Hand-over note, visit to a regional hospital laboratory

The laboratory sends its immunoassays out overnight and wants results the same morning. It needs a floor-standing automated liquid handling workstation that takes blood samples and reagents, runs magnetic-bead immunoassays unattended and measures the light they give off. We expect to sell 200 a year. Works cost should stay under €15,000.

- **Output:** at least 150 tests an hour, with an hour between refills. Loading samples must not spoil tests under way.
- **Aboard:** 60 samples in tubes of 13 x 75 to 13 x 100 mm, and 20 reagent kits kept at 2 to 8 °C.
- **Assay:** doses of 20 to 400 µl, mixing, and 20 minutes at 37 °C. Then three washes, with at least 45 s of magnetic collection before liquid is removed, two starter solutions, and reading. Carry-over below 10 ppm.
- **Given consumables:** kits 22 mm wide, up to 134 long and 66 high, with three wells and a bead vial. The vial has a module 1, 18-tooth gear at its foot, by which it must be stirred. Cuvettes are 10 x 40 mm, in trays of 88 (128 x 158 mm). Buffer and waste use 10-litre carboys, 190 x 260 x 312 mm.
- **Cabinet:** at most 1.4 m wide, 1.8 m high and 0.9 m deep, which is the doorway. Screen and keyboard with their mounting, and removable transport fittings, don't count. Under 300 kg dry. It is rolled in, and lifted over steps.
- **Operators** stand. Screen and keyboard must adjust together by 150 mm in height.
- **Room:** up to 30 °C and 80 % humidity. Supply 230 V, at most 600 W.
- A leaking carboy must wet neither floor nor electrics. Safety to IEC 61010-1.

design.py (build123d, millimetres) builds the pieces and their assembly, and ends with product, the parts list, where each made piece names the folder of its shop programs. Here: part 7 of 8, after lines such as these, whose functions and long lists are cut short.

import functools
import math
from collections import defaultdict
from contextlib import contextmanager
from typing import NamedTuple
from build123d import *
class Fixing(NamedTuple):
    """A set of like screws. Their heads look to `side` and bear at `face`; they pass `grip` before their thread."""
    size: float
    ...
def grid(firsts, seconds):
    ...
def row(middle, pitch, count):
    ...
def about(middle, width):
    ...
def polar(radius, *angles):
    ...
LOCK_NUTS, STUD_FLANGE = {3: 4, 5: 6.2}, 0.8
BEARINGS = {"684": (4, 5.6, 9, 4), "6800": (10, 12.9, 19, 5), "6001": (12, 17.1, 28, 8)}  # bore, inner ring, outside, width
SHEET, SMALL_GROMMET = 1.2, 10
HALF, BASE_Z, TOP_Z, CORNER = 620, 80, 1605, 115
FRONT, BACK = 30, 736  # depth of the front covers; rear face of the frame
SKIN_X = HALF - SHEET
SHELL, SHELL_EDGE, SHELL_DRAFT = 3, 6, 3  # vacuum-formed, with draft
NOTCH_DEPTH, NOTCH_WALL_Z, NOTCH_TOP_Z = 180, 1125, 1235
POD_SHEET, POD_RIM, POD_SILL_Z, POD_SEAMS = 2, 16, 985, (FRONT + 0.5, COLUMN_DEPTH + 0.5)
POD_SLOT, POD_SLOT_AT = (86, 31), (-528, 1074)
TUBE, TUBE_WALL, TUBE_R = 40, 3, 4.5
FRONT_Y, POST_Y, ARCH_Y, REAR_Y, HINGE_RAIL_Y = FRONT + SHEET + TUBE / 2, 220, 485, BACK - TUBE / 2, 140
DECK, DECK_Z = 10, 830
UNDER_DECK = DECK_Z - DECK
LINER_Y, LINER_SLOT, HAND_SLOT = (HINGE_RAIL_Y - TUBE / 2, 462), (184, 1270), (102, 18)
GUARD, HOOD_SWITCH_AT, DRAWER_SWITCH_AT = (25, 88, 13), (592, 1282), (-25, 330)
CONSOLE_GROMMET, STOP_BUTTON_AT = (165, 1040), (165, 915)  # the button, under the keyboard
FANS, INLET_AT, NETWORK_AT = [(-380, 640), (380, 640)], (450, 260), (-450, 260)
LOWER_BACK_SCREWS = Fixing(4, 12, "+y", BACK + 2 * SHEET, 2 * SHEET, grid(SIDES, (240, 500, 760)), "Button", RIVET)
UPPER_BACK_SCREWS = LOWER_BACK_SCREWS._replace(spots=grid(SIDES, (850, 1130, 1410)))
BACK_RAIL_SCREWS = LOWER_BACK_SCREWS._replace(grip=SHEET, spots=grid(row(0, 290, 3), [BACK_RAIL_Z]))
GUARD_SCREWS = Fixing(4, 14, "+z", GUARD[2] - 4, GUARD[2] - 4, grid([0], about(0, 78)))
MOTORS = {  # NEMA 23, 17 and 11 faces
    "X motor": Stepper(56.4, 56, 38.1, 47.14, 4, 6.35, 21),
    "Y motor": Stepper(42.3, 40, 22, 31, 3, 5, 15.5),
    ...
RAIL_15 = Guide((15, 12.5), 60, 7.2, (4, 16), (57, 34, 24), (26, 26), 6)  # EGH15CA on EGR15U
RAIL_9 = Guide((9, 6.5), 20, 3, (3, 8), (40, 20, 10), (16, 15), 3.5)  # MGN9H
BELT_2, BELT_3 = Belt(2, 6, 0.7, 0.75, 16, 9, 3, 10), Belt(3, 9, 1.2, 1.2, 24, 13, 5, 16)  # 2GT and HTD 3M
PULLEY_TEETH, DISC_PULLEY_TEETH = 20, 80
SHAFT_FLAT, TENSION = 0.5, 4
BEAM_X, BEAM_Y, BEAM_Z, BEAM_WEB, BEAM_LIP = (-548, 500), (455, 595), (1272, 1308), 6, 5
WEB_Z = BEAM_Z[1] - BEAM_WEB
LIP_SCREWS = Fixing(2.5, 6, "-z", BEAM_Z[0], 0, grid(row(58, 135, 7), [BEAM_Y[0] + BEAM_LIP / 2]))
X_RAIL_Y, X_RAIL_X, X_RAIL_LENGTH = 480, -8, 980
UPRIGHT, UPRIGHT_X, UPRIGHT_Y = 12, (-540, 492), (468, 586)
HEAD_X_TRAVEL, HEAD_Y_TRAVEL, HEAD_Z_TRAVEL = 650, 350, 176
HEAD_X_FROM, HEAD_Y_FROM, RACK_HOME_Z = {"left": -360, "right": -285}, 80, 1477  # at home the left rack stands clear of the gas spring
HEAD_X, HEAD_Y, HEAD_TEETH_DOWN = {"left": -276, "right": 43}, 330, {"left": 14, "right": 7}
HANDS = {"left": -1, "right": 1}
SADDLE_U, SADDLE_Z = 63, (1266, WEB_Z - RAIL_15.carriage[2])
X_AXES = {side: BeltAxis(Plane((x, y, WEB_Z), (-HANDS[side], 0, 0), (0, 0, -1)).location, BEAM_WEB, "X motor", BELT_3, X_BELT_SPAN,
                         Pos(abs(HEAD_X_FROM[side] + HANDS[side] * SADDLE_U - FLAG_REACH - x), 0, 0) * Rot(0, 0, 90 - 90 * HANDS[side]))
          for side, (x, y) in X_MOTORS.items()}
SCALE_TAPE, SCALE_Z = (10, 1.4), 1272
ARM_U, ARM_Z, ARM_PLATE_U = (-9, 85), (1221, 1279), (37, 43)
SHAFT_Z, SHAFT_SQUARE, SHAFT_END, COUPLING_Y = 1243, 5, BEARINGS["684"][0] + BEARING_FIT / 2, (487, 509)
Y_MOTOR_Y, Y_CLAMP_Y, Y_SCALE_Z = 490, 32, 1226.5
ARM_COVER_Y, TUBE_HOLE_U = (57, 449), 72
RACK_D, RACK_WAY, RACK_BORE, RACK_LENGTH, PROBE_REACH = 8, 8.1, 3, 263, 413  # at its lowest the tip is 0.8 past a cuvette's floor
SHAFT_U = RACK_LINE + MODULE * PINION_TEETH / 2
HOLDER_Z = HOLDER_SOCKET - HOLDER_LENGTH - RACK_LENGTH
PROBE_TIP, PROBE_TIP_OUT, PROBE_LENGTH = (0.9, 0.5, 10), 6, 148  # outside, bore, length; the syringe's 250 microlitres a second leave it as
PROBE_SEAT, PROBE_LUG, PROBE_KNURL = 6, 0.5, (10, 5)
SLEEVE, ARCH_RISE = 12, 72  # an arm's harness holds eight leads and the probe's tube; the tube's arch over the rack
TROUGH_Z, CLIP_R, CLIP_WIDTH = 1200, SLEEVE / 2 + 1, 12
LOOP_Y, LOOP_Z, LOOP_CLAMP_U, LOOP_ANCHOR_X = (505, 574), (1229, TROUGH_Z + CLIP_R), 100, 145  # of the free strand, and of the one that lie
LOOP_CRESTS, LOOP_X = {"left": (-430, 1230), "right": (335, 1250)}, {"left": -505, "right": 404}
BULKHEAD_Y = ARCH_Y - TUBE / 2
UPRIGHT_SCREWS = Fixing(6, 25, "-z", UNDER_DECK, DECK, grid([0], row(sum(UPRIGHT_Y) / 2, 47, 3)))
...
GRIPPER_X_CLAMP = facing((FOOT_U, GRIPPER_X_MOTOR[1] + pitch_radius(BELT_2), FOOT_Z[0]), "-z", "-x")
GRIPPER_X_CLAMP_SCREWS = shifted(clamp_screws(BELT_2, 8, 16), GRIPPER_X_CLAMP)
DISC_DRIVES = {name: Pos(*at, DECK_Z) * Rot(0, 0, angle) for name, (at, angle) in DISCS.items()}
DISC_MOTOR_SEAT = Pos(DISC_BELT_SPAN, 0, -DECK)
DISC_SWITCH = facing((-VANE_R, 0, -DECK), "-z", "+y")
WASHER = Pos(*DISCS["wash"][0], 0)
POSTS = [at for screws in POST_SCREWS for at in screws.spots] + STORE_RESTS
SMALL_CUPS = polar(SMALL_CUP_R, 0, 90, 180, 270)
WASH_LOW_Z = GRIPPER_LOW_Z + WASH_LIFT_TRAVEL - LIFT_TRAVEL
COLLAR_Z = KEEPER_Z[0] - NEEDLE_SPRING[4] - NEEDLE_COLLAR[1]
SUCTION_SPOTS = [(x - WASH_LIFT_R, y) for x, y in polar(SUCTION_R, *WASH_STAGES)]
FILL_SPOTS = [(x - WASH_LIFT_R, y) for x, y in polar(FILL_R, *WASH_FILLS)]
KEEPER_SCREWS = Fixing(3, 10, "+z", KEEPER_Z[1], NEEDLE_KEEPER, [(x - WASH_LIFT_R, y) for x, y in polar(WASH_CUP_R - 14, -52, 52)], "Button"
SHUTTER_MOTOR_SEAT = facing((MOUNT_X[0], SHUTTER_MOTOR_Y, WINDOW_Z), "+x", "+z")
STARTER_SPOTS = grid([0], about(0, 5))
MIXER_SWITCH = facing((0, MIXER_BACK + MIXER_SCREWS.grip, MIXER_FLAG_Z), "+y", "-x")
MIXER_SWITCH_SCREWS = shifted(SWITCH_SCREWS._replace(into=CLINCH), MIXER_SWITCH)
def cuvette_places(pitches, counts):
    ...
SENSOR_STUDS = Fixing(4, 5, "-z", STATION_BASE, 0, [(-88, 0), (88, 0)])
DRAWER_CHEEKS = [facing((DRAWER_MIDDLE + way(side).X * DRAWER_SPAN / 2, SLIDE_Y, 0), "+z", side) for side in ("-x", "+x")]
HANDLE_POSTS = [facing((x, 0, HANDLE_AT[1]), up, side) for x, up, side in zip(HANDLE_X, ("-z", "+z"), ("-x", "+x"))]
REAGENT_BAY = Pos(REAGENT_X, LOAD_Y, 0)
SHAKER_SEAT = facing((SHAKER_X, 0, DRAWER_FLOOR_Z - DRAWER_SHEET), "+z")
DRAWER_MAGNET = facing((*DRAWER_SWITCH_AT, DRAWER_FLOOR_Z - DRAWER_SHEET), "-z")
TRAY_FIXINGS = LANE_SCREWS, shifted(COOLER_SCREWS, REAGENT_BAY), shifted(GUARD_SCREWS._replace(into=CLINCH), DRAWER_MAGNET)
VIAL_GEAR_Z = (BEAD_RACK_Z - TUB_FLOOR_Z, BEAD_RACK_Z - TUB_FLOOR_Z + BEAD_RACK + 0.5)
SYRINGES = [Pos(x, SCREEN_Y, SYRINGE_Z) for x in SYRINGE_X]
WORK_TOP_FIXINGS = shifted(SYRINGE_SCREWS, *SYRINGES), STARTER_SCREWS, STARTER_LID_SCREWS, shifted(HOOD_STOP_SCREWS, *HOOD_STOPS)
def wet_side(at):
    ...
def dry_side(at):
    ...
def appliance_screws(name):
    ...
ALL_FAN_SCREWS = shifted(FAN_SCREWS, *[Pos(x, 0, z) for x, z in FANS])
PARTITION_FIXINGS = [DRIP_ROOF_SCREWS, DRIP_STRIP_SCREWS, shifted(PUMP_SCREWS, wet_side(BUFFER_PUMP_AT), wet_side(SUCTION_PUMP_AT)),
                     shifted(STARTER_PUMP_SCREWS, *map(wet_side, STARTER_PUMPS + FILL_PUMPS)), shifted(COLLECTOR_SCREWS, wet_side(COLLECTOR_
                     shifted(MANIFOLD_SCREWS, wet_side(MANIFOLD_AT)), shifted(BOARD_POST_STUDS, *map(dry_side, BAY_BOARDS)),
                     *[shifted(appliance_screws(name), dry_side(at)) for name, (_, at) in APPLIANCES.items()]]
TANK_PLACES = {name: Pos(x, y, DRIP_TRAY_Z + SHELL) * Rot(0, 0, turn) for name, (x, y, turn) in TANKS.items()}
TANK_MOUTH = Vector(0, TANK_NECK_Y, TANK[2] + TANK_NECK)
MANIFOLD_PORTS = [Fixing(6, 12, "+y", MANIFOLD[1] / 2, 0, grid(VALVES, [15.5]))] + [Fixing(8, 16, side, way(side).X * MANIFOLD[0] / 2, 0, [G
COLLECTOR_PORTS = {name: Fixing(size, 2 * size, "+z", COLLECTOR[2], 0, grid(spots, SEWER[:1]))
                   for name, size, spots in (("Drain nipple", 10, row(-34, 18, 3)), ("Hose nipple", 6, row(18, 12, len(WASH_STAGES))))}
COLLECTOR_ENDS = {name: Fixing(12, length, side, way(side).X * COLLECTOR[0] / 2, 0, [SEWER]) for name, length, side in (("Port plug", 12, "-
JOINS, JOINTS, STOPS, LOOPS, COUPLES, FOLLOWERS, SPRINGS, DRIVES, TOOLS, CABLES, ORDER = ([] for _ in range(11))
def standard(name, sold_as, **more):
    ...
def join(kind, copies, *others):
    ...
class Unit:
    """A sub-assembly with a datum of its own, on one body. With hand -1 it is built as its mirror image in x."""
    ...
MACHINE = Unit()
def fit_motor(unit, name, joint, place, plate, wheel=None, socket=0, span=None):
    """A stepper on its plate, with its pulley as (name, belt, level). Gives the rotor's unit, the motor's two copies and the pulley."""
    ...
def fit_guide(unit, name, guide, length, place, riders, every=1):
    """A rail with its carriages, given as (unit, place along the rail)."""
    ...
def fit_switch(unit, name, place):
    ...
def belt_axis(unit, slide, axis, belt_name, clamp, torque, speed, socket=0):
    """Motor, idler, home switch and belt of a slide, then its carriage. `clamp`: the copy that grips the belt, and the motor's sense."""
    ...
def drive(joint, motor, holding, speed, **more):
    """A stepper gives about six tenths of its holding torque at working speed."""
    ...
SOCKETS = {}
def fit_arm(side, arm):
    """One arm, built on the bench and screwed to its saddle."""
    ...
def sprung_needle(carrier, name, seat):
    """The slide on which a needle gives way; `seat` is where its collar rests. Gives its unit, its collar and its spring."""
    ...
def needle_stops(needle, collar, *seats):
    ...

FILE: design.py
def fit_gantry():
    aside = {"left": {"right X": HEAD_X_FROM["right"] + HEAD_X_TRAVEL - HEAD_X["right"]}, "right": {"left X": HEAD_X_FROM["left"] - HEAD_X["left"]}}
    slides = {side: MACHINE.joint(f"{side} X", "slide", (x, X_RAIL_Y, WEB_Z), "+x", (HEAD_X_FROM[side] - x, HEAD_X_FROM[side] + HEAD_X_TRAVEL - x), after=aside[side])
              for side, x in HEAD_X.items()}
    arms = {side: Unit(Pos(x, 0, 0), f"{side} X", HANDS[side]) for side, x in HEAD_X.items()}
    with MACHINE.bench("beam", "+z", 60):
        beam = MACHINE.put("Beam")
        MACHINE.screw(LIP_SCREWS)
        fit_guide(MACHINE, "X rail", RAIL_15, X_RAIL_LENGTH, X_RAIL, [(slides[side], x + HANDS[side] * SADDLE_U - X_RAIL_X) for side, x in HEAD_X.items()])
        join("glue", MACHINE.put("X scale", "-y", facing((X_RAIL_X, BEAM_Y[1] - BEAM_LIP, SCALE_Z), "-y")), beam)
        for side, arm in arms.items():
            clamp = arm.add("X belt clamp", X_CLAMPS[side])
            with belt_axis(MACHINE, arm.body, X_AXES[side], "X belt", (clamp, -1), 1.0, 600):
                with arm.bench(f"{side} saddle", "-z"):
                    arm.put("Saddle", twin=("x", SADDLE_U))
                    arm.step([clamp], "+z")
                    arm.put("Read head", "+y", X_READ_HEAD)
                    arm.screw(shifted(X_CLAMP_SCREWS, X_CLAMPS[side]), shifted(READ_HEAD_SCREWS, X_READ_HEAD))
                arm.screw(X_CARRIAGE_SCREWS)
            with arm.bench(f"{side} loop clamp", "-z"):
                arm.clinch(arm.put("Loop bracket", twin=("z", LOOP_BRACKET_Z)), LOOP_BRACKET_SCREWS.grip, shifted(CLIP_SCREW, ARM_CLIP))
                arm.put("Harness clip", "-y", ARM_CLIP, twin=("x", 0))
                arm.screw(shifted(CLIP_SCREW, ARM_CLIP))
            arm.screw(LOOP_BRACKET_SCREWS)
            SOCKETS[f"{side} arm"] = arm
        for place in BEAM_BOARDS:
            fit_board(place)
    MACHINE.screw(at_uprights(BEAM_SCREWS))
    with MACHINE.bench("bulkhead with nuts", "-y", 500):
        MACHINE.clinch(MACHINE.put("Bulkhead"), SHEET, HATCH_SCREWS)
    MACHINE.screw(BULKHEAD_SCREWS, at_uprights(APRON_SCREWS))
    for side, arm in arms.items():
        fit_arm(side, arm)
    with MACHINE.bench("trough with sensors", "+y", 300):
        MACHINE.clinch(MACHINE.put("Cable trough"), SHEET, shifted(PRESSURE_SCREWS, *PRESSURE_SEATS), shifted(CLIP_SCREW, *TROUGH_CLIPS))
        MACHINE.put_all("Pressure sensor", "+y", PRESSURE_SEATS)
        MACHINE.put_all("Harness clip", "+z", TROUGH_CLIPS)
        MACHINE.screw(shifted(PRESSURE_SCREWS, *PRESSURE_SEATS), shifted(CLIP_SCREW, *TROUGH_CLIPS))
    MACHINE.screw(TROUGH_SCREWS)


def fit_lift(unit, name, travel, speed, bracket):
    """A lift with its tool bracket, drawn at home. Gives the unit of its block."""
    slide = unit.joint(name, "slide", (LIFT_PLATE_U[0], 0, LIFT_TRAVEL), "+z", (-travel, 0))
    rider = slide.within(Pos(0, 0, LIFT_TRAVEL))
    fit_guide(unit, "Lift rail", RAIL_9, LIFT_RAIL_LENGTH, LIFT_RAIL, [(slide, LIFT_TRAVEL - LIFT_RAIL_Z)], 3)
    fit_switch(unit, name, LIFT_SWITCH)
    with rider.bench(name + " block", "-x"):
        rider.put("Lift block")
        nut = rider.put("Lead nut", "+z")
        rider.put("Lift flag", "+y")
        rider.screw(LEAD_NUT_SCREWS, LIFT_FLAG_SCREWS)
    rider.put(bracket, "-x")
    with unit.bench(name + " head", "+z", 140):
        unit.put("Lift head")
        screw, motor, _ = fit_motor(unit, "Lift motor", name + " motor", LIFT_MOTOR_SEAT, LIFT_HEAD_SCREWS.grip)
    unit.screw(LIFT_HEAD_SCREWS)
    COUPLES.append({"follows": screw.body, "drive": name, "ratio": 360 / LIFT_LEAD, "between": [motor[1], nut], "unit": True})
    drive(name, motor, 0.5 * 300 * 2 * math.pi / LIFT_LEAD, speed)
    return rider


def fit_gripper_foot():
    x = GRIPPER_AT[0]
    carrier = MACHINE.joint("gripper X", "slide", (x - JAW_U + FOOT_U, GRIPPER_RAIL_Y, DECK_Z), "+x", [end - x for end in GRIPPER_X])
    arm = SOCKETS["gripper arm"] = carrier.within(Pos(x - JAW_U, 0, 0))
    fit_guide(MACHINE, "Gripper rail", RAIL_15, GRIPPER_RAIL_LENGTH, GRIPPER_RAIL, [(carrier, x - sum(GRIPPER_X) / 2)])
    clamp = arm.add("Gripper belt clamp", GRIPPER_X_CLAMP)
    with belt_axis(MACHINE, carrier.body, GRIPPER_X_AXIS, "Gripper X belt", (clamp, -1), 0.45, 500, socket=180):
        with arm.bench("gripper foot", "+z"):
            arm.put("Gripper foot")
            arm.step([clamp], "-z")
            arm.screw(GRIPPER_X_CLAMP_SCREWS)
        arm.screw(FOOT_CARRIAGE_SCREWS)


def fit_gripper():
    arm, y = SOCKETS["gripper arm"], GRIPPER_AT[1]
    arm.put("Gripper arm", "+y", travel=320)
    arm.screw(FOOT_SCREWS)
    slide = arm.joint("gripper Y", "slide", (GRIPPER_ARM_U[0], y - JAW_V, GRIPPER_LOW_Z + LIFT_MOUNT_Z), "+y", [end - y for end in GRIPPER_Y])
    lift = SOCKETS["gripper lift"] = slide.within(Pos(0, y - JAW_V, GRIPPER_LOW_Z))
    fit_guide(arm, "Gripper arm rail", RAIL_9, GRIPPER_ARM_RAIL_LENGTH, GRIPPER_ARM_RAIL, [(slide, y - sum(GRIPPER_Y) / 2)], 3)
    clamp = lift.add("Y belt clamp", GRIPPER_Y_CLAMP)
    with belt_axis(arm, slide.body, GRIPPER_Y_AXIS, "Gripper Y belt", (clamp, -1), 0.45, 400, socket=-90):
        with lift.bench("gripper slide", "-x"):
            lift.put("Lift plate")
            lift.step([clamp], "+x")
            lift.screw(GRIPPER_Y_CLAMP_SCREWS)
        lift.screw(LIFT_MOUNT_SCREWS)
    hand = SOCKETS["gripper hand"] = fit_lift(lift, "gripper Z", LIFT_TRAVEL, 200, "Jaw bracket")
    fixed = hand.put("Fixed finger", "-x")
    hand.screw(FINGER_SCREWS, LIFT_BLOCK_SCREWS._replace(spots=[at for at in LIFT_BLOCK_SCREWS.spots if at[0] > 0]))
    jaw = hand.joint("jaw", "hinge", (JAW_PIVOT_U, 0, 0), "+y", (0, JAW_OPEN))
    solenoid = hand.step([hand.add("Jaw solenoid"), jaw.add("Jaw solenoid shaft")], "-x")
    hand.screw(SOLENOID_SCREWS)
    with jaw.bench("finger with insert", "-y", 20):
        moving = jaw.put("Moving finger")
        join("press", jaw.put("Thread insert", "+z", Pos(JAW_PIVOT_U, JAW_V, 8)), moving)  # melted in
    jaw.set_screw(3, 6, (JAW_PIVOT_U, JAW_V, 2 - SHAFT_FLAT), "+z")
    drive("jaw", solenoid, 0.05, 100)
    TOOLS.append({"on": fixed, "at": hand.point((JAW_U, JAW_V, JAW_TIP)), "payload_kg": 0.01})


def fit_chain():
    arm = SOCKETS["gripper arm"]
    MACHINE.put("Chain trough", "+y")
    MACHINE.put("Chain end", "+z", CHAIN_ANCHOR, 30)
    MACHINE.screw(CHAIN_ANCHOR_SCREWS, CHAIN_TROUGH_SCREW, then=[(0, 0, 30), (0, 150, 0)])
    arm.put("Mast spacer", "+z")
    with arm.bench("mast with end link", "+z", 260, then=[(0, 150, 0)]):
        arm.clinch(arm.put("Chain mast"), MAST_SHEET, shifted(CHAIN_END_SCREWS, CHAIN_TOW))
        arm.put("Chain end", "+z", CHAIN_TOW)
        arm.screw(shifted(CHAIN_END_SCREWS, CHAIN_TOW))
    arm.screw(MAST_SCREWS)


def fit_disc_drive(name):
    """Spindle, belt, motor and home switch. Gives the turning unit, with its datum on the floor."""
    base = MACHINE.within(DISC_DRIVES[name])
    turning = base.joint(f"{name} disc", "hinge", (0, 0, 0), "+z")
    with base.bench(f"{name} spindle", "+z"):
        housing = base.put("Spindle housing")
        lower, sliding = base.bearing("6001", (0, 0, HOUSING_Z[0] + BEARINGS["6001"][3]), "-z", turning.body)
        with base.bench(f"{name} spindle with bearing", "+z"):  # a sleeve presses it in by the outer ring
            spindle = turning.put("Spindle")
            upper, inner = base.bearing("6001", (0, 0, HOUSING_Z[1]), "-z", turning.body, 50)
            join("press", [inner, turning.dowel(PIN, 10, (*SPINDLE_DOWEL, SPINDLE_Z[1] - 5), "+z")], spindle)
            join("glue", turning.dowel(SMALL_PIN, 6, (*VANE_DOWEL, SPINDLE_Z[0] + 5), "-z"), spindle)  # retaining compound
        join("press", [lower, upper], housing)
        join("glue", sliding, spindle)  # retaining compound
    base.screw(HOUSING_SCREWS)
    fit_switch(base, turning.body, DISC_SWITCH)
    turning.put("Wave spring", "-z", Pos(0, 0, SPINDLE_Z[0]))
    turning.put("Home vane", "-z")
    turning.screw(VANE_SCREW)
    wheel = turning.put("Disc pulley", "+z", facing((0, 0, DECK_BELT_Z), "-z"), 90)
    turning.set_screw(3, 6, (SPINDLE_D / 2 - 0.01, 0, DECK_BELT_Z - hub_screw(BELT_2)[1]), "+x")
    shaft, motor, pinion = fit_motor(base, "Deck motor", f"{name} disc motor", DISC_MOTOR_SEAT, DECK, ("Motor pulley", BELT_2, DECK + DECK_BELT_Z), -90)
    loop = base.put("Disc belt", place=facing((DISC_BELT_SPAN, 0, DECK_BELT_Z), "+z", "-x"), in_place="wound")  # slipped over both wheels
    COUPLES.append({"follows": shaft.body, "drive": turning.body, "between": [pinion, wheel], "belt": loop})
    drive(turning.body, motor, 0.45 * DISC_PULLEY_TEETH / PULLEY_TEETH, 90)
    return turning.within(Pos(0, 0, -DECK_Z))


def fit_cuvettes(unit, holder, spots):
    cuvettes = unit.put_all("Cuvette", "+z", [Pos(x, y, STATION_Z) for x, y in spots], 30)
    join("rests", cuvettes, holder)
    return cuvettes


def fit_disc(unit, name, cuvettes):
    disc = unit.put(name, "+z")
    unit.screw(DISC_SCREW)
    return fit_cuvettes(unit, disc, cuvettes)


def fit_washer(disc):
    washer = MACHINE.within(WASHER)
    washer.put_all("Magnet post", "+z", [Pos(x, y, DECK_Z) for x, y in HOLDER_SCREWS.spots])
    with washer.bench("holder with magnets", "+z"):
        holder = washer.put("Magnet holder")
        join("glue", washer.put_all("Wash magnet", "+z", [Rot(0, 0, angle) * Pos(MAGNET_R, 0, STATION_Z - CUVETTE_BELOW) for angle in WASH_MAGNETS]), holder)
    washer.screw(HOLDER_SCREWS)
    stand = washer.within(Pos(WASH_LIFT_R, 0, 0))
    first, second = [(x, y, DECK_Z - 6) for x, y in STAND_DOWELS]
    join("press", [stand.dowel(PIN, 10, first, "+z"), stand.put("Small diamond pin", "+z", Pos(second), 12)], "Deck-1")
    stand.put("Lift stand", "+z")
    stand.screw(STAND_SCREWS)
    cuvettes = fit_disc(disc, "Wash disc", polar(WASH_CUP_R, *[angle - DISCS["wash"][1] for angle in WASH_STAGES]))
    lift = stand.within(Pos(0, 0, WASH_LOW_Z))
    lift.put("Lift plate", "+z")
    lift.screw(LIFT_MOUNT_SCREWS)
    head = SOCKETS["wash head"] = fit_lift(lift, "wash lift", WASH_LIFT_TRAVEL, 60, "Needle bracket")
    head.screw(LIFT_BLOCK_SCREWS)
    with head.bench("wash needles", "-x"):
        plate = head.put("Needle plate")
        for k, ((x, y), cuvette) in enumerate(zip(SUCTION_SPOTS, cuvettes), 1):  # the lift goes 1.8 further than the cuvettes' floors let them
            needle, collar, spring = sprung_needle(head, f"suction needle {k}", (x, y, COLLAR_Z))
            with head.bench(f"needle {k} with spring", "+z"):
                tube = needle.put("Suction needle", place=Pos(x, y, SUCTION_NEEDLE[0]))
                join("solder", needle.step([collar], "+z"), tube)
                head.step([spring], "+z")
            needle_stops(needle, collar, plate, "Needle keeper-1")
            FOLLOWERS.append({"joint": needle.body, "between": [tube, cuvette], "toward": -1})
        head.put("Needle keeper", "+z")
        head.screw(KEEPER_SCREWS)
        join("glue", head.put_all("Fill needle", "+z", [Pos(x, y, FILL_NEEDLE[0]) for x, y in FILL_SPOTS]), plate)
    head.screw(NEEDLE_PLATE_SCREWS)


def fit_reader(disc):
    reader = MACHINE.within(Pos(*DISCS["reader"][0], 0))
    pin_at = (MOUNT_X[1] - 1, SHUTTER_MOTOR_Y - SHUTTER_CRANK, WINDOW_Z)
    blade = reader.joint("shutter blade", "slide", (MOUNT_X[1] - 1, 0, WINDOW_Z), "+y", (0, 2 * SHUTTER_CRANK))
    chamber = reader.put("Dark chamber", "+z")
    join("glue", reader.put("Wall velvet", "+z"), chamber)
    with reader.bench("shutter unit", "-x"):
        reader.put("Detector mount")
        shaft, motor, _ = fit_motor(reader, "Shutter motor", "shutter", SHUTTER_MOTOR_SEAT, 4, socket=180, span=(-180, 0))
        crank = shaft.put("Shutter crank", "+z", Pos(0, 0, 4.5))
        shaft.set_screw(3, 6, (2, 0, 7.2), "+x")
        join("press", shaft.dowel(PIN, 6, (0, SHUTTER_CRANK, 5.8), "+z"), crank)
        blade.put("Shutter blade", "+x")
        reader.put("Shutter cover", "+x")
        reader.screw(SHUTTER_COVER_SCREWS, KEY_HOLE_SCREW)
    reader.screw(MOUNT_SCREWS)
    reader.put("Detector", "-x", travel=20)
    reader.screw(DETECTOR_SCREWS)
    fit_disc(disc, "Reader disc", SMALL_CUPS[3:])
    with reader.bench("lined lid", "+z"):
        lid = reader.put("Chamber lid")
        join("glue", reader.put("Lid felt", "-z"), lid)
        cushion = reader.put("Light ring cushion", "-z", Pos(*SMALL_CUPS[0], READER_TOP + LIGHT_RING[2]))
        join("glue", cushion, lid, reader.put("Light ring", "-z", Pos(*SMALL_CUPS[0], READER_TOP)))
    reader.screw(CHAMBER_SCREWS)
    injector = SOCKETS["injector"] = reader.within(Pos(*SMALL_CUPS[2], 0))
    nozzle = injector.put("Starter nozzle", "+z", Pos(0, 0, CHAMBER_Z[2]))
    join("glue", nozzle, lid)
    join("glue", injector.put_all("Fill needle", "+z", [Pos(x, y, STARTER_TIP_Z) for x, y in STARTER_SPOTS]), nozzle)
    LOOPS.append({"between": [blade.body, shaft.body], "type": "slot", "at": reader.point(pin_at), "axis": way("x"), "along": way("z")})
    drive("shutter", motor, 0.1, 600)

def fit_mixer():
    mixer = MACHINE.within(Pos(*MIXER_AT, 0))
    shaft, motor, _ = fit_motor(mixer, "Mixer motor", "mixer", Pos(0, 0, UNDER_DECK), DECK)
    with shaft.bench("cup with flag", "+z"):
        cup = shaft.put("Mixer cup", place=Pos(0, 0, DECK + 4))
        join("press", shaft.dowel(SMALL_PIN, 20, (0, -2.5, MIXER_FLAG_Z - UNDER_DECK), "-y"), cup)
    shaft.set_screw(3, 6, (2, 0, DECK + 10), "+x")
    with mixer.bench("bracket with switch", "-y", 30, then=[(0, 0, 100)]):
        mixer.clinch(mixer.put("Mixer bracket"), MIXER_SCREWS.grip, MIXER_SWITCH_SCREWS)
        fit_switch(mixer, "mixer", MIXER_SWITCH)
    mixer.screw(MIXER_SCREWS)
    drive("mixer", motor, 0.13, 7200)


def fit_incubator():
    incubator = MACHINE.within(Pos(*INCUBATOR_AT, 0))
    with incubator.bench("incubator", "+z"):
        body = incubator.put("Incubator block")
        join("glue", incubator.put("Heater mat", "-z"), body)
        for name, at in zip(("Thermistor", "Thermal cut out"), SENSOR_STUDS.spots):
            incubator.put(name, "-z", facing((*at, STATION_BASE), "-z"))
        for z in (STATION_BASE, STATION_BASE + 20):
            join("glue", incubator.put("Incubator jacket", "+z", Pos(0, 0, z)), body)
    incubator.screw(INCUBATOR_SCREWS)
    fit_cuvettes(incubator, body, cuvette_places(INCUBATOR_PITCH, INCUBATOR_PLACES)[:4])


def fit_store():
    """Two trays, an hour's cuvettes. To change them the gripper parks at its home, and the lift brings them up to the hatch."""
    store = MACHINE.within(Pos(*STORE_AT, 0))
    table = store.joint("store lift", "slide", (0, STORE_LIFT_Y, UNDER_DECK), "+z", (0, STORE_STROKE), after={"gripper X": GRIPPER_X[0] - GRIPPER_AT[0]})
    parts = store.step([store.add("Store lift"), table.add("Store lift table")], "-z")
    store.screw(STORE_LIFT_SCREWS)
    nest = table.put("Tray nest", "+z")
    table.screw(STORE_SCREWS)
    for x in STORE_TRAYS:
        place = table.within(Pos(x, 0, 0))
        tray = place.put("Cuvette tray", "+z")
        join("rests", tray, nest)
        fit_cuvettes(place, tray, cuvette_places(STORE_PITCH, STORE_PLACES)[:4])
    drive(table.body, parts, 60, 100, brake=True)


def fit_drawer_lock():
    """Its spring keeps the drawer locked, also without power. It is drawn only while both probes are up, and latches by itself as the drawer shuts."""
    lock = MACHINE.within(Pos(*LOCK_AT, 0))
    bolt = lock.joint("drawer lock", "slide", (0, 0, DRAWER_FLOOR_Z), "-z", (0, LOCK_STROKE))
    drive(bolt.body, lock.step([lock.add("Drawer lock"), bolt.add("Drawer lock bolt")], "+z"), 8, 100)
    lock.screw(LOCK_SCREWS)
    return bolt


def fit_duct():
    bay = MACHINE.within(REAGENT_BAY)
    collar = bay.put("Air collar", "+z")
    bay.screw(COLLAR_SCREWS)
    bay.put("Air duct", "-z", Pos(0, 0, DUCT_Z), 110, then=[(-90, 0, 0), (0, -300, 0)])
    for turn in DUCT_PEG_TURNS:
        bay.within(turn).set_screw(*DUCT_PEG, (DUCT_D / 2 - DUCT_WALL, 0, DUCT_PEG_Z), "+x")
    join("glue", bay.put("Air pile seal", "+z", Pos(0, 0, DECK_Z + DUCT_COLLAR[1])), collar)


def fit_deck():
    """The stations are built and tried on the deck before it goes into the frame."""
    with MACHINE.bench("deck with stations", "+z", 45, then=[(0, -200, 0), (0, 0, 200), (0, -600, 0)]):
        deck = MACHINE.put("Deck")
        join("snap", MACHINE.put_all("Deck grommet", "+z", [Pos(x, y, UNDER_DECK) for x, y in DECK_PORTS.values()]), deck)
        discs = {name: fit_disc_drive(name) for name in DISCS}
        MACHINE.put_all("Station post", "+z", [Pos(x, y, DECK_Z) for x, y in POSTS])
        guard = MACHINE.within(Pos(*DRAWER_SWITCH_AT, STATION_BASE))
        guard.put("Guard switch", "+z")
        guard.screw(GUARD_SCREWS)
        bolt = fit_drawer_lock()
        fit_mixer()
        fit_reader(discs["reader"])
        fit_gripper_foot()
        fit_washer(discs["wash"])
        fit_disc(discs["dosing"], "Dosing disc", SMALL_CUPS[1:2])
        fit_store()
        fit_gripper()
        fit_incubator()
        for x in UPRIGHT_X:
            first, second = [(x, y, UNDER_DECK) for _, y in UPRIGHT_DOWELS]
            join("press", [MACHINE.dowel(UPRIGHT_DOWEL, 20, first, "+z"), MACHINE.put("Diamond pin", "+z", Pos(second), 22)], deck)
            upright = MACHINE.put("Gantry upright", "+z", Pos(x, 0, 0))
            inward = "+x" if x < 0 else "-x"
            join("glue", MACHINE.put("Rubber buffer", inward, facing(Vector(x, Y_MOTOR_Y, SHAFT_Z) + way(inward) * UPRIGHT / 2, "-x" if x < 0 else "+x")), upright)
        MACHINE.screw(at_uprights(UPRIGHT_SCREWS))
    MACHINE.screw(DECK_SCREWS)
    bolt.put("Release knob", "-z", travel=20)
    join("glue", MACHINE.put("Waste chute", "+z", Pos(*CHUTE_AT, 0), 340), deck)
    fit_duct()


def fit_reagent_bay(bay, tray):
    """The cold tub, and the rack in it that a crank on the dry tray beside it moves to and fro. It pushes with 7 N, and rests while the drawer is unlocked."""
    shaft, motor, _ = fit_motor(bay, "Deck motor", "shaker", SHAKER_SEAT, DRAWER_SHEET, socket=-90)
    shaft.put("Shaker crank", "+z")
    shaft.set_screw(3, 6, (2, 0, 6.5), "+x")
    join("glue", bay.put("Reagent pad", "+z", Pos(0, 0, DRAWER_FLOOR_Z)), tray)
    with bay.bench("tub with drain", "+z", 90):
        tub = bay.put("Reagent tub")
        ends = {side: bay.put(name, side) for name, side in (("Tub end", "-x"), ("Tub gate", "+x"))}
        join("weld", ends.values(), tub)
        join("glue", bay.put("Drain spout", "-z", facing((TUB_DRAIN_X, 0, TUB_FLOOR_Z), "-z")), tub)
        for name, side, along in (("Jacket end", "-x", "-y"), ("Jacket gate", "+x", "+y"), ("Reagent jacket", "-y", "+x"), ("Reagent jacket", "+y", "-x")):
            middle = way(side) * REAGENT_TUB["xy".index(side[1])] / 2 + (0, 0, JACKET_Z)
            join("glue", bay.put(name, side, facing(middle, side, along)), ends.get(side, tub))  # elastic sealant, which also shuts the foam's seams against vapour
    bay.put("Kit grid", "+z", travel=80)
    bay.screw(TUB_SCREWS)
    bay.put("Rack bed", "+z", travel=80)
    slide = bay.joint("bead rack", "slide", (0, 0, BEAD_RACK_Z + BEAD_RACK / 2), "+x", (-SHAKER_THROW, SHAKER_THROW))
    rack = slide.put("Bead rack", "+x", travel=400)
    for unit, screws in ((bay, GUIDE_SCREWS), (shaft, CRANK_SCREW)):
        unit.put_all("Kit guide", "+z", seats(screws, GUIDE_GRIP, "+z"))
        unit.screw(screws)
    for k, x in enumerate(KIT_LANES[-4:], 1):
        kit = bay.within(Pos(x, KIT_ROWS[0], TUB_FLOOR_Z))
        spun = kit.joint(f"bead vial {k}", "hinge", (0, KIT_WELLS[-1], sum(VIAL_GEAR_Z) / 2), "+z")
        case, vial = kit.step([kit.add("Reagent kit"), spun.add("Bead vial", Pos(0, KIT_WELLS[-1], 0) * Rot(0, 0, 90 + math.degrees(x / VIAL_R)))], "+z", 80)
        join("rests", case, tub)
        COUPLES.append({"follows": spun.body, "drive": slide.body, "ratio": -math.degrees(1 / VIAL_R), "between": [vial, rack]})
    LOOPS.append({"between": [slide.body, shaft.body], "type": "slot", "at": bay.point((SHAKER_X, SHAKER_THROW, BEAD_RACK_Z + BEAD_RACK / 2)), "axis": way("z"), "along": way("y")})
    drive("shaker", motor, 0.45, 720)


def fit_drawer():
    drawer = MACHINE.joint("drawer", "slide", (DRAWER_MIDDLE, SLIDE_Y, SLIDE_Z), "-y", (0, DRAWER_TRAVEL), holds_by=["Slide case-1", "Slide runner-1"],
                           after={"drawer lock": LOCK_STROKE})
    bay = SOCKETS["reagent bay"] = drawer.within(REAGENT_BAY)
    with MACHINE.bench("drawer on its cheeks", "+z", 12, then=[(0, -460, 0)]):
        tray = drawer.put("Drawer tray")
        join("weld", drawer.put_all("Tray rib", "-z", [Pos(x, (SHEET + DRAWER_BACK) / 2, DRAWER_FLOOR_Z - DRAWER_SHEET) for x in about(REAGENT_X, 2 * TRAY_RIB_X)]), tray)
        drawer.clinch(tray, DRAWER_SHEET, *TRAY_FIXINGS)
        drawer.put("Guard magnet", "-z", DRAWER_MAGNET)
        drawer.screw(shifted(GUARD_SCREWS, DRAWER_MAGNET))
        drawer.put("Drawer front", "-y")
        drawer.put_all("Handle post", "-y", HANDLE_POSTS)
        drawer.screw(shifted(HANDLE_POST_SCREWS, *HANDLE_POSTS), then=[(0, 40, 0), (0, 0, 100)])
        drawer.put("Handle bar", "-y")
        drawer.screw(*[shifted(HANDLE_BAR_SCREW, place) for place in HANDLE_POSTS])
        bay.put("Reagent cooler", "-z")
        bay.screw(COOLER_SCREWS)
        fit_reagent_bay(bay, tray)
        for place in DRAWER_CHEEKS:
            cheek, runner = MACHINE.within(place), drawer.within(place)
            cheek.step([cheek.add("Slide case"), runner.add("Slide runner")], "+x")
            runner.screw(SLIDE_RUNNER_SCREWS)
            cheek.clinch(cheek.put("Drawer cheek", "+x"), DRAWER_SHEET, CHEEK_TOP_SCREWS)
            cheek.screw(SLIDE_CASE_SCREWS)
        lanes = drawer.put("Lane plate", "-z")
        drawer.screw(LANE_SCREWS)
        racks = drawer.put_all("Sample rack", "+z", [Pos(x, LOAD_Y, LANE_FLOOR_Z) for x in LANES])
        join("rests", racks, lanes)
        join("rests", drawer.put_all("Sample tube", "+z", [Pos(LANES[1], LOAD_Y + y, LANE_FLOOR_Z + 2 * RACK_WALL) for y in SAMPLE_PLACES[:6]]), racks[1])
    MACHINE.screw(shifted(CHEEK_FOOT_SCREWS, *DRAWER_CHEEKS), then=[(0, 0, 200)])


def fit_work_top():
    with MACHINE.bench("work top with covers", "+z", 15, then=[(0, -560, 0)]):
        top = MACHINE.put("Work top")
        join("weld", [MACHINE.put("Work top bar", "-z"), *[MACHINE.put(name, "+z", travel=160) for name in SIDE_COVERS]], top)
        MACHINE.clinch(top, WORK_TOP, *WORK_TOP_FIXINGS)
        join("glue", MACHINE.put("Reagent ceiling", "-z", REAGENT_BAY * Pos(0, 0, REAGENT_CEILING_Z)), top)
        join("glue", [MACHINE.put(name, "+z", Pos(0, 0, WORK_TOP_Z)) for name in ("Sample guard", "Reagent guard")], top)
        magnets = MACHINE.put_all("Cover magnet", "-y", [facing(spot("y", SCREEN_Y, at), "-y") for at in COVER_MAGNETS])
        join("glue", magnets, top)
        join("magnet", MACHINE.put("Service cover", "+z", travel=RIM + 1, then=[(0, -60, 0)]), *magnets)
    MACHINE.screw(shifted(CHEEK_TOP_SCREWS, *DRAWER_CHEEKS))
    for side, at in zip(HANDS, RINSE_WELLS):
        station = MACHINE.within(Pos(*at, WORK_TOP_Z))
        with station.bench(f"{side} rinse station", "+z", 120):
            well = station.put("Rinse well")
            join("glue", [station.put("Rinse stem", "-z", Pos(RINSE_STEM_AT)), station.put("Drain spout", "-z", facing((SPOUT_X, 0, -RINSE_DEPTH), "-z"))], well)
        join("glue", well, top)


def fit_syringes():
    """They go into the finished gantry from the front, as they do in service."""
    for side, place in zip(HANDS, SYRINGES):
        pump = MACHINE.within(place)
        plunger = pump.joint(f"{side} syringe", "slide", (0, -15, 0), "-z", (0, SYRINGE_STROKE))
        parts = pump.step([pump.add("Syringe pump"), plunger.add("Syringe plunger"), pump.add("Syringe barrel")], "-y", 560)
        pump.screw(SYRINGE_SCREWS)
        drive(plunger.body, parts[:2], 110, 15)
    with MACHINE.bench("hatch with grommet", "-y", 480):
        hatch = MACHINE.put("Pump hatch")
        join("snap", MACHINE.put("Panel grommet", "-y", facing(spot("y", BULKHEAD_Y - SHEET, TUBE_PORT), "-y")), hatch)
    MACHINE.screw(HATCH_SCREWS)
    MACHINE.put_all("Tube nut", "+z", [place * Pos(*at, VALVE_TOP) for place in SYRINGES for at in VALVE_PORTS], 10)


def fit_starter_box():
    MACHINE.put("Starter housing", "+z")
    MACHINE.screw(STARTER_SCREWS)
    join("rests", MACHINE.put_all("Starter bottle", "+z", [Pos(x, y, WORK_TOP_Z) for x, y in STARTER_BOTTLES], 160), "Work top-1")
    MACHINE.put("Starter lid", "+z", travel=160, then=[(0, -320, 0)])
    MACHINE.put_all("Thumb screw", "+z", seats(STARTER_LID_SCREWS, 0, "+z"), 8)


def fit_board(place):
    seat = MACHINE.within(place)
    seat.put_all("Board post", "+z", [Pos(x, y, 0) for x, y in BOARD_HOLES])
    seat.put("Axis board", "+z", Pos(0, 0, BOARD_POST))
    seat.screw(Fixing(3, 6, "+z", BOARD_POST + BOARD[2], BOARD[2], BOARD_HOLES, "Button"))


def fit_stop_button():
    MACHINE.put("Stop button", "+x", facing(spot("x", HALF, STOP_BUTTON_AT), "+x"))
    MACHINE.put("Stop button nut", "-x", facing(spot("x", SKIN_X, STOP_BUTTON_AT), "-x"))


def fit_earth_stud(sheet):
    stud = EARTH_STUDS[sheet]
    inward = way(opposite(stud.side))
    seat = SOCKETS[sheet] = MACHINE.within(Plane(spot(stud.side, stud.face, *stud.spots) + inward * STUD_FLANGE, way("z").cross(inward), inward).location)
    MACHINE.weld_studs(sheet, stud, "Earth stud")
    seat.put("Earth lock washer", "+z", travel=12)
    seat.put("Earth lug", "+z", Pos(0, 0, EARTH_WASHER), 12)
    MACHINE.nut(stud)


def fit_partition():
    with MACHINE.bench("partition with pumps and electrics", "+z", 660, then=[(0, -750, 0)]):
        MACHINE.clinch(MACHINE.put("Partition"), PARTITION_Y[1] - PARTITION_Y[0], *PARTITION_FIXINGS)
        fit_earth_stud("Partition-1")
        for name, places, screws in (("Liquid pump", [BUFFER_PUMP_AT], PUMP_SCREWS), ("Suction pump", [SUCTION_PUMP_AT], PUMP_SCREWS),
                                     ("Starter pump", STARTER_PUMPS, STARTER_PUMP_SCREWS), ("Fill pump", FILL_PUMPS, STARTER_PUMP_SCREWS)):
            MACHINE.put_all(name, "-y", map(wet_side, places))
            MACHINE.screw(shifted(screws, *map(wet_side, places)))
        manifold = MACHINE.within(wet_side(MANIFOLD_AT))
        with manifold.bench("valve block", "+z"):
            manifold.put("Manifold")
            manifold.put_all("Valve", "+z", [Pos(x, GALLERY[0], MANIFOLD[2]) for x in VALVES])
            outlets, inlet, bypass = (seats(port, 0, port.side) for port in MANIFOLD_PORTS)
            for name, side, places in (("Hose nipple", "+y", outlets[:2]), ("Rinse nipple", "+y", outlets[2:]), ("Inlet nipple", "-x", inlet), ("Relief valve", "+x", bypass)):
                manifold.put_all(name, side, places)
        manifold.screw(MANIFOLD_SCREWS)
        collector = MACHINE.within(wet_side(COLLECTOR_AT))
        with collector.bench("collector with nipples", "+z"):
            collector.put("Waste collector")
            for name, port in {**COLLECTOR_PORTS, **COLLECTOR_ENDS}.items():
                collector.put_all(name, port.side, seats(port, 0, port.side))
        collector.screw(COLLECTOR_SCREWS)
        for name, (_, at) in APPLIANCES.items():
            MACHINE.put(name, "+y", dry_side(at))
            MACHINE.screw(shifted(appliance_screws(name), dry_side(at)))
        for at in BAY_BOARDS:
            fit_board(dry_side(at))
        MACHINE.put("Drip roof", "+z")
        MACHINE.put("Drip strip", "-y")
        MACHINE.screw(DRIP_ROOF_SCREWS, DRIP_STRIP_SCREWS)
    for screws in PARTITION_SCREWS:
        MACHINE.put_all(standard("Washer M5", "ISO7089 M5"), "+y", seats(screws, screws.grip, screws.side), 20)
    MACHINE.screw(*PARTITION_SCREWS)


def fit_tanks():
    floor = DRIP_TRAY_Z
    tray = MACHINE.put("Drip tray", place=Pos(*DRIP_TRAY_AT, floor), path=[(0, 0, 35), (0, -600, 0)])
    join("rests", tray, "Cabinet floor-1")
    for name, at in (("Leak sensor", LEAK_SENSOR_AT), ("Cuvette bin", BIN_AT)):
        join("rests", MACHINE.put(name, place=Pos(*at, floor + SHELL), path=[(0, 0, DRIP_TRAY[2]), (0, -600, 0)]), tray)
    for name, parts in (("buffer", ["Buffer cap"]), ("waste", ["Waste cap", "Waste coupling"])):
        with MACHINE.bench(f"{name} tank with cap", "+z", DRIP_TRAY[2], then=[(0, -600, 0)]):
            join("rests", MACHINE.put("Tank", place=TANK_PLACES[name]), tray)
            MACHINE.step([MACHINE.add(part, TANK_PLACES[name] * Pos(TANK_MOUTH)) for part in parts], "+z", 30)


def fit_back():
    with MACHINE.bench("lower back", "+y"):
        fit_earth_stud(MACHINE.put("Lower back panel"))
        MACHINE.put_all("Fan", "-y", [Pos(x, 0, z) for x, z in FANS])
        MACHINE.put("Mains inlet", "+y")
        MACHINE.put("Network socket", "-y")
        MACHINE.screw(ALL_FAN_SCREWS, INLET_SCREWS, NETWORK_SCREWS)
        MACHINE.nut(INLET_SCREWS)
    with MACHINE.bench("upper back with rib", "+y"):
        panel = MACHINE.put("Upper back panel")
        join("weld", MACHINE.put("Back rib", "+y"), panel)
    MACHINE.screw(LOWER_BACK_SCREWS, UPPER_BACK_SCREWS, BACK_RAIL_SCREWS)


# ---- Wiring and plumbing ----

LANES_TAKEN = defaultdict(int)


def lane(name):
    """The next free lane in a port or loom."""
    LANES_TAKEN[name] += 1
    return LANES_TAKEN[name] - 1


def cable(kind, *legs):
    """A cable along straight runs, with a bend at each corner."""
    diameter, finish = LEADS[kind]
    corners = [corner for leg in legs for corner in leg]
    corners = corners[:1] + [b for a, b in zip(corners, corners[1:]) if (b[1] - a[1]).length > 0.1]
    runs = [b[1] - a[1] for a, b in zip(corners, corners[1:])]
    through = [[*corners[0][:2], runs[0].normalized()]]
    for (body, point, sweep), before, after in zip(corners[1:], runs, runs[1:]):
        reach = min(sweep or 4 * diameter, 0.49 * before.length, 0.49 * after.length)
        through += [[body, point + run.normalized() * step, run.normalized()] for run, step in ((before, -reach), (after, reach))]
    CABLES.append({"d": diameter, "finish": finish, "through": through + [[*corners[-1][:2], runs[-1].normalized()]]})


def at_level(leg, axis, level):
    """A leg, carried on along an axis to that level."""
    point = leg[-1][1]
    return leg + MACHINE.via(point + way(axis) * (level - point.dot(way(axis))))


def round_the_roof(leg):
    """A leg that starts among the electrics, carried on to behind the drip roof."""
    end = leg[-1][1]
    return at_level(leg, "y", DRIP_ROOF_Y + 8 + 4 * (lane("roof") % 3)) if end.Y > PARTITION_Y[1] and end.Z < PARTITION_PASS_Z else leg


def loom(kind, first, second, axis="z", level=None):
    """Joins two legs, which each start at a terminal, by square runs in one plane: under the deck, unless another is given."""
    if level is None:
        first = round_the_roof(first)
    level = (level or LOOM_Z) + 3 * (lane(axis) % (8 if level is None else 3))
    first, second = at_level(first, axis, level), at_level(second, axis, level)
    start, step = first[-1][1], second[-1][1] - first[-1][1]
    knee = MACHINE.via(start + Vector(step.X, 0, 0)) if min(abs(step.X), math.hypot(step.Y, step.Z)) > 30 else []
    cable(kind, first, knee, second[::-1])


def down_port(leg, name, turn_z=None):
    """A leg, carried on through one of the deck's grommets."""
    x, y = [a + b for a, b in zip(DECK_PORTS[name], PORT_LANES[lane(name)])]
    leg = at_level(leg, "z", turn_z) if turn_z else leg
    return leg + MACHINE.via((x, y, leg[-1][1].Z))


def plug(board, name):
    x, y = BOARD_PLUGS[name]
    return MACHINE.within(board).via((x, y, BOARD_POST + BOARD[2]), (x, y, 46))

def terminal(name, side):
    """The next free screw in an appliance's upper (1) or lower (-1) row."""
    (length, width, height), at = APPLIANCES[name]
    x = row(0, min(length - 14, 80) / 7, 8)[lane((name, side)) % 8]
    return MACHINE.within(dry_side(at)).via((x, side * (width / 2 - 7), height + 8))


def motor_lead(joint, reach=24):
    return SOCKETS[joint].via((0, 0, 0), (reach, 0, 0))


def home_lead(joint, reach=20):
    return SOCKETS[joint + " home"].via((0, 0, 0), (0, 0, -reach))


def down_the_back(leg, name):
    return down_port(at_level(leg, "y", BEHIND_BEAM_Y), name)


def down_the_side(leg):
    x, z = SIDE_LOOM[0], SIDE_LOOM[1] - 6 * lane("side")
    return down_port(at_level(leg, "z", z) + MACHINE.via((x, POST_Y - TUBE / 2 - 6, z), (x, DECK_PORTS["washer"][1] - 90, z)), "washer")


def wire_supplies():
    def on_panel(kind, first, second):
        loom(kind, first, second, "y", PANEL_LOOM_Y)
    x, z = INLET_AT
    inlet = [MACHINE.via((x, INLET_SCREWS.face - 45, z + rise)) for rise in (10, -15)]
    loom("mains", inlet[0], terminal("Terminal block", -1), "y", 650)
    for k, sheet in enumerate(EARTH_STUDS):
        loom("earth", terminal("Terminal block", -1) if k else inlet[1], SOCKETS[sheet].via((0, 16, EARTH_WASHER + 2), (0, 46, EARTH_WASHER + 2)), "y", 660)
    for name in ("Logic supply", "Cooling supply", "Motor supply"):
        on_panel("mains", terminal("Terminal block", 1), terminal(name, -1))
    loom("trunk", terminal("Motor supply", 1), terminal("Safety relay", -1), "y", TRUNK_LOOM_Y)
    for _ in range(3):
        loom("trunk", terminal("Motor fuse block", -1), terminal("Safety relay", 1), "y", TRUNK_LOOM_Y)
    for kind, name in (("trunk", "Cooling supply"), ("power", "Logic supply")):
        on_panel(kind, terminal(name, 1), terminal("Fuse block", -1))
    on_panel("power", terminal("Fuse block", 1), terminal("Computer", -1))
    on_panel("bus", terminal("Computer", -1), MACHINE.via(spot("y", BACK + SHEET - 32, NETWORK_AT)))
    for x, z in FANS:
        on_panel("load", terminal("Fuse block", 1), MACHINE.via((x, BACK + SHEET - 25, z)))
    bay = [dry_side(at) for at in BAY_BOARDS]
    on_panel("load", terminal("Fuse block", 1), plug(bay[0], "logic"))
    on_panel("bus", terminal("Computer", 1), plug(bay[0], "bus in"))
    for board, following in zip(bay, bay[1:]):
        on_panel("bus", plug(board, "bus out"), plug(following, "bus in"))
    for board in bay:
        on_panel("power", terminal("Motor fuse block", 1), plug(board, "power"))
    for board in BEAM_BOARDS:
        loom("power", terminal("Motor fuse block", 1), down_the_back(plug(board, "power"), "washer"))
    loom("bus", plug(bay[-1], "bus out"), down_the_back(plug(BEAM_BOARDS[1], "bus in"), "washer"))
    loom("bus", plug(BEAM_BOARDS[1], "bus out"), plug(BEAM_BOARDS[0], "bus in"), level=BEAM_LOOM_Z)
    button = MACHINE.via(*[spot("x", HALF - depth, STOP_BUTTON_AT) for depth in (40, 65)])
    switch = MACHINE.via(*[spot("y", LINER_Y[0] + depth, HOOD_SWITCH_AT) for depth in (0, 22)])
    guard = MACHINE.within(Pos(*DRAWER_SWITCH_AT, STATION_BASE + GUARD[2] / 2)).via((-GUARD[0] / 2, 0, 0), (-45, 0, 0))
    for leg in (down_the_side(button), down_the_side(switch), down_port(guard, "drawer", DECK_Z + 24)):
        loom("load", terminal("Safety relay", -1), leg)
    reader = MACHINE.via(*[spot("y", NOTCH_DEPTH + POD_SHEET + depth, POD_SLOT_AT) for depth in (14, 50)])
    loom("bus", terminal("Computer", 1), down_port(reader, "left", DECK_Z + 16))


def from_drawer(k, *points):
    """From under the reagent bay round a loop that rolls on the deck as the drawer comes out; lane 0 is the innermost."""
    (x, y), z, rear = DECK_PORTS["cooler"], DECK_Z + 14, DRAWER_BACK + 22 + 8 * k
    leg = SOCKETS["reagent bay"].via(*points, (points[-1][0], points[-1][1] + 30, z))
    return leg + MACHINE.via((REAGENT_X + points[-1][0], rear, z), (x - 6 + 8 * k, rear, z), sweep=45) + MACHINE.via((x - 6 + 8 * k, y + 60, z), (x - 6 + 8 * k, y, z + 24))


def wire_drawer(board):
    z = COOLER_SCREWS.face - 3
    loom("power", terminal("Fuse block", 1), from_drawer(2, (68, 20, z), (82, 20, z - 12), (82, 60, z - 12)))
    y, z = -MOTORS["Deck motor"].frame / 2 - 5, SHAKER_SEAT.position.Z + 5 - MOTORS["Deck motor"].length
    loom("motor", plug(board, "motor 2"), from_drawer(1, (SHAKER_X, y, z), (SHAKER_X, -45, z), (105, -45, z), (105, 50, z)))
    lock = MACHINE.within(Pos(*LOCK_AT, DECK_Z + 20))
    for kind, socket, y in (("load", "load 1", -5), ("sensor", "sensor 2", 5)):
        loom(kind, plug(board, socket), down_port(at_level(at_level(lock.via((15, y, 0), (40 - y, y, 0)), "y", DRAWER_BACK - 8 - y), "x", -65), "drawer"))


def round_the_loop(side, aside=0, above=0):
    """From an arm's clip in a free arch under the beam, and back along the trough to the clip there. The bend rolls as the arm travels."""
    (front, rear), (high, low), (crest, top), mouth = (LOOP_Y[0] - aside, LOOP_Y[1] + aside), (z + above for z in LOOP_Z), LOOP_CRESTS[side], CLIP_WIDTH / 2 + 1
    return (SOCKETS[side + " arm"].via((LOOP_CLAMP_U - mouth, front, high), (LOOP_CLAMP_U + 30, front, high), sweep=20)
            + MACHINE.via((crest, front, top + above), (LOOP_X[side], front, high - 8), (LOOP_X[side], rear, low), (HANDS[side] * (LOOP_ANCHOR_X - mouth), rear, low), sweep=60))


def through_trough(side, leg):
    """A leg, carried on in the harness's sleeve and out at the trough's back."""
    k, (x, z), hand = lane(side + " loop"), TROUGH_PORTS[HANDS[side] > 0], HANDS[side]
    (aside, above), x = SLEEVE_LANES[k], x + hand * row(0, 4, len(SLEEVE_LANES))[k]
    u, y, level = ARM_U[1] + 2, LOOP_Y[0] - aside, LOOP_Z[0] + above
    approach = y + math.copysign(22, leg[-1][1].Y - y)
    return (leg + SOCKETS[side + " arm"].via((u, approach, level), (u, y, level)) + round_the_loop(side, aside, above)[1:-1]
            + MACHINE.via((x, LOOP_Y[1] + aside, LOOP_Z[1] + above), (x, BEAM_Y[1], z), (x, BEHIND_BEAM_Y, z)))


def wire_arm(side, board, gauge):
    arm, cage, probe = (SOCKETS[f"{side} {name}"] for name in ("arm", "cage", "probe"))
    middle, rear, under = sum(ARM_COVER_Y) / 2, BEAM_Y[1] - BEAM_LIP - 6.5, ARM_Z[0] - 4

    def out_of_cover(u, z):
        return arm.via((u, ARM_COVER_Y[1] + 4, z), (ARM_U[1] + 4, ARM_COVER_Y[1] + 14, z))

    def along_arm(u, z):
        return cage.via((u, -10, under)) + arm.via((u, 200, under), (72, 200, under), sweep=20) + arm.via((72, 290, under), (72, 330, z)) + out_of_cover(72, z)
    crown = probe.point((0, 0, ARCH_RISE)).Z
    arch = (probe.via((0, 0, 15), (0, 0, ARCH_RISE), sweep=60) + arm.via((120, 300, crown), (150, 265, crown - 150), (TUBE_HOLE_U, middle, ARM_Z[1] + 30), sweep=70)
            + arm.via((TUBE_HOLE_U, middle, 1250)) + out_of_cover(TUBE_HOLE_U, 1250))
    pump, gauge = MACHINE.within(SYRINGES[HANDS[side] > 0]), MACHINE.within(gauge)
    cable("probe", at_level(through_trough(side, arch), "y", BEHIND_BEAM_Y + 16), gauge.via((0, -6, 42), (0, -6, 18)))
    cable("probe", gauge.via((0, 6, 18), (0, 6, 42)), at_level(syringe_port(side, outer=True), "y", BEHIND_BEAM_Y + 16)[::-1])
    cable("tube", probe.via((0, 0, 15), (0, 0, PROBE_TIP_OUT + PROBE_LENGTH - PROBE_REACH)))  # without its sleeve, down the rack to the probe
    lug, bight = HOLDER_Z - PROBE_LUG, probe.point((0, 0, HOLDER_Z - 60)).Z
    level = (probe.via((0, -13, lug), (0, -24, lug)) + cage.via((0, -24, bight), (22, -46, bight), sweep=20)
             + cage.via((22, -46, under - 30), (26, 14, under - 20), (26, 14, under)))
    leads = [("sensor", "probe", level + along_arm(26, 1227)),
             ("sensor", "scale 2", cage.via((31, 26, Y_SCALE_Z - 4.5), (31, 22, under)) + along_arm(31, 1232)),
             ("sensor", "sensor 2", home_lead(f"{side} Y") + out_of_cover(ARM_PLATE_U[0] + 20, SHAFT_Z)),
             ("motor", "motor 2", motor_lead(f"{side} Y motor", 14) + arm.via((76, 540, LOOP_Z[0]))),
             ("load", "load 1", arm.via((SHAFT_U + MOTORS["Z motor"].frame / 2, 570, 1234), (70, 570, 1234))),
             ("sensor", "scale 3", arm.via((SHAFT_U + 18, rear, SHAFT_Z), (70, rear, LOOP_Z[0]))),
             ("motor", "motor 3", motor_lead(f"{side} Z motor", 14) + arm.via((-29, rear, SCALE_Z), (32, rear, SCALE_Z), (48, rear, 1250), (70, rear - 8, LOOP_Z[0]))),
             ("sensor", "scale 1", arm.via((SADDLE_U + 10, rear, SCALE_Z), (88, rear, SCALE_Z), (88, rear, LOOP_Z[0])))]
    cable("sleeve", round_the_loop(side))
    for kind, socket, leg in leads:
        loom(kind, plug(board, socket), through_trough(side, leg), level=BEAM_LOOM_Z)
    loom("motor", plug(board, "motor 1"), motor_lead(f"{side} X motor"), level=BEAM_LOOM_Z + 12)
    loom("sensor", plug(board, "sensor 1"), home_lead(f"{side} X"), level=BEAM_LOOM_Z)
    loom("sensor", plug(board, "analog"), gauge.via((0, -11, 8)), level=BEAM_LOOM_Z)
    loom("tube", valve_outlet(), down_port(syringe_port(side, outer=False), "left liquids"))
    for kind, socket, x in (("load", "load 2", -4), ("bus", "bus tap", 4)):
        loom(kind, plug(board, socket), at_level(pump.via((x, 65, 80)), "y", BEHIND_BEAM_Y + 26), level=BEAM_LOOM_Z)


def syringe_port(side, outer):
    """Up from one of a valve's two ports, and back through the hatch between the pumps' motors."""
    hand = HANDS[side]
    x, z = TUBE_PORT[0] + 3 * hand, TUBE_PORT[1] + (3 if outer else -2)
    nut = MACHINE.within(SYRINGES[hand > 0]).via((*VALVE_PORTS[(hand > 0) == outer], VALVE_TOP + TUBE_NUT[1]))
    return at_level(at_level(at_level(nut, "z", z), "x", x), "y", BEHIND_BEAM_Y)


def valve_outlet():
    x, z = MANIFOLD_PORTS[0].spots[lane("valves")]
    return MACHINE.within(wet_side(MANIFOLD_AT)).via((x, MANIFOLD[1] / 2 + 12, z))


def round_the_chain(y):
    """From the mast's end link round the chain's bend to the one in the trough."""
    low, high, bight = CHAIN_FLOOR_Z + CHAIN[1] / 2, MAST_Z[1] + CHAIN[1] / 2, CHAIN_BEND_X + CHAIN_R
    return SOCKETS["gripper arm"].via((MAST_U[2], y, high)) + MACHINE.via((bight, y, high), (bight, y, low), sweep=CHAIN_R) + MACHINE.via((CHAIN_ANCHOR_X, y, low))


def wire_gripper(board):
    arm, lift, hand = (SOCKETS["gripper " + name] for name in ("arm", "lift", "hand"))
    risers, front = row(MAST_U[0] + 14, 3.6, 5), MAST_Y[1] - 5
    for y in about(REAR_Y, CHAIN[0] - CHAIN[1]):
        cable("chain", round_the_chain(y))

    def to_deck(k, leg):
        """Up the mast, side by side through the chain, along the back rail, and down beyond the gripper's reach."""
        y, high, rail = REAR_Y + row(0, -3.6, 5)[k], MAST_Z[1] + CHAIN[1] / 2, CHAIN_FLOOR_Z + 0.4
        leg = leg + arm.via((risers[k], front, high), (risers[k], y, high)) + round_the_chain(y)
        return down_port(at_level(leg, "x", CHAIN_TROUGH_X[0]) + MACHINE.via((CHAIN_TROUGH_X[0] - 60, y, rail), (DECK_PORTS["left"][0] + 4 * k, y, rail)), "left")

    def to_arm(k, leg):
        """Round the back of the lift, and through a loop beside it that stays under the syringe pumps."""
        u, high, low, bight = 33 + 4 * k, leg[-1][1].Z, GRIPPER_LOW_Z + 42, 545
        loop = lift.via((u, 27, high - GRIPPER_LOW_Z)) + arm.via((u, bight, high), (u, bight, low), sweep=40)
        return to_deck(k, leg + loop + arm.via((u, MAST_Y[0] - 32, low), (risers[k], MAST_Y[0] - 2, low), (risers[k], front, low)))
    loom("motor", plug(board, "motor 1"), motor_lead("gripper X motor"))
    loom("sensor", plug(board, "sensor 1"), home_lead("gripper X"))
    loom("sensor", plug(board, "sensor 2"), to_deck(0, home_lead("gripper Y") + arm.via((risers[0], front, GRIPPER_BELT_Z))))
    loom("motor", plug(board, "motor 3"), to_arm(1, motor_lead("gripper Z motor") + lift.via((-50, 27, 147))))
    loom("sensor", plug(board, "sensor 3"), to_arm(2, home_lead("gripper Z", 18) + lift.via((36, 27, 131))))
    loom("load", plug(board, "load 3"), to_arm(3, hand.via((JAW_PIVOT_U - 11, 6, 0), (JAW_PIVOT_U - 32, 6, 0)) + lift.via((JAW_PIVOT_U - 32, 27, 139), sweep=30)))
    loom("motor", plug(board, "motor 2"), to_deck(4, motor_lead("gripper Y motor") + arm.via((100, GRIPPER_RAIL_Y, 910), (100, GRIPPER_RAIL_Y, 1000), (80, front - 2, 1050), (risers[4], front, 1090))))


def wire_stations():
    loading, left, middle, right = (dry_side(at) for at in BAY_BOARDS)
    wire_gripper(middle)
    wire_drawer(loading)
    lift = MACHINE.within(Pos(STORE_AT[0], STORE_AT[1] + STORE_LIFT_Y, UNDER_DECK - STORE_STROKE))
    loom("motor", plug(loading, "motor 1"), lift.via((-21, -8, -70), (-62, -8, -70)))
    loom("load", plug(loading, "load 2"), lift.via((-21, 8, -70), (-62, 8, -70)))
    loom("sensor", plug(loading, "sensor 1"), lift.via((-46, 0, -40), (-58, 0, -40)))
    loom("sensor", plug(loading, "sensor 3"), MACHINE.via((*LEAK_SENSOR_AT, DRIP_TRAY_Z + SHELL + 12)))
    for board, number, name in ((left, 1, "reader"), (right, 1, "dosing"), (right, 2, "wash")):
        loom("motor", plug(board, f"motor {number}"), SOCKETS[f"{name} disc motor"].via((0, 0, 0), (24, 0, 0), (24, -45, 0)))
        loom("sensor", plug(board, f"sensor {number}"), SOCKETS[f"{name} disc home"].via((19, 0, 1.5), (36, 0, 1.5)))
    loom("motor", plug(left, "motor 2"), down_port(motor_lead("shutter"), "left"))
    loom("motor", plug(left, "motor 3"), motor_lead("mixer"))
    loom("sensor", plug(left, "sensor 3"), down_port(SOCKETS["mixer home"].via((19, 0, 1.5), (45, 0, 1.5), (45, 0, 40), (160, 0, 40)), "left"))
    x, y = DISCS["reader"][0]
    loom("bus", terminal("Computer", 1), down_port(MACHINE.via(*[(x + MOUNT_X[0] - far, y + aside, WINDOW_Z) for far, aside in ((72, 0), (92, 0), (92, 40))]), "left"))
    incubator, low = MACHINE.within(Pos(*INCUBATOR_AT, STATION_BASE)), -28
    thermistor, cut_out = SENSOR_STUDS.spots
    loom("sensor", plug(left, "analog"), down_port(incubator.via((*thermistor, -10), (*thermistor, low)), "incubator"))
    loom("load", plug(left, "load 1"), down_port(incubator.via((cut_out[0], -4, -10), (cut_out[0], -4, low)), "incubator"))
    cable("load", incubator.via((cut_out[0], 4, -10), (cut_out[0], 4, low), (50, 20, low), (50, 20, -1.5)))
    loom("load", plug(left, "load 1"), down_port(incubator.via((40, 20, -1.5), (40, 20, low)), "incubator"))
    loom("motor", plug(right, "motor 3"), down_port(at_level(motor_lead("wash lift motor"), "y", DECK_PORTS["washer"][1]), "washer"))
    loom("sensor", plug(right, "sensor 3"), down_port(home_lead("wash lift", 30), "washer"))
    for at, board, number in ((BUFFER_PUMP_AT, left, 2), (SUCTION_PUMP_AT, right, 3)):
        loom("load", plug(board, f"load {number}"), MACHINE.within(wet_side(at)).via((0, -66, 24), (0, -86, 24), (0, -86, 90)))
    for board, first, pumps in ((right, 4, STARTER_PUMPS), (left, 3, FILL_PUMPS)):
        for number, at in enumerate(pumps, first):
            loom("load", plug(board, f"load {number}"), MACHINE.within(wet_side(at)).via((0, -44, 16), (0, -64, 16), (0, -64, 50)))
    for x, (board, number) in zip(VALVES, grid((middle, right), (1, 2))):
        loom("load", plug(board, f"load {number}"), MACHINE.within(wet_side(MANIFOLD_AT)).via((x, GALLERY[0], MANIFOLD[2] + 34), (x, GALLERY[0], 76)))
    for board, name in zip((middle, right), TANKS):
        loom("sensor", plug(board, "analog"), at_level(tank_mouth(name).via((*FLOAT_AT, TANK_CAP[2] + 10), (*FLOAT_AT, 70)), "y", 440))


def tank_mouth(name):
    return MACHINE.within(TANK_PLACES[name] * Pos(TANK_MOUTH))
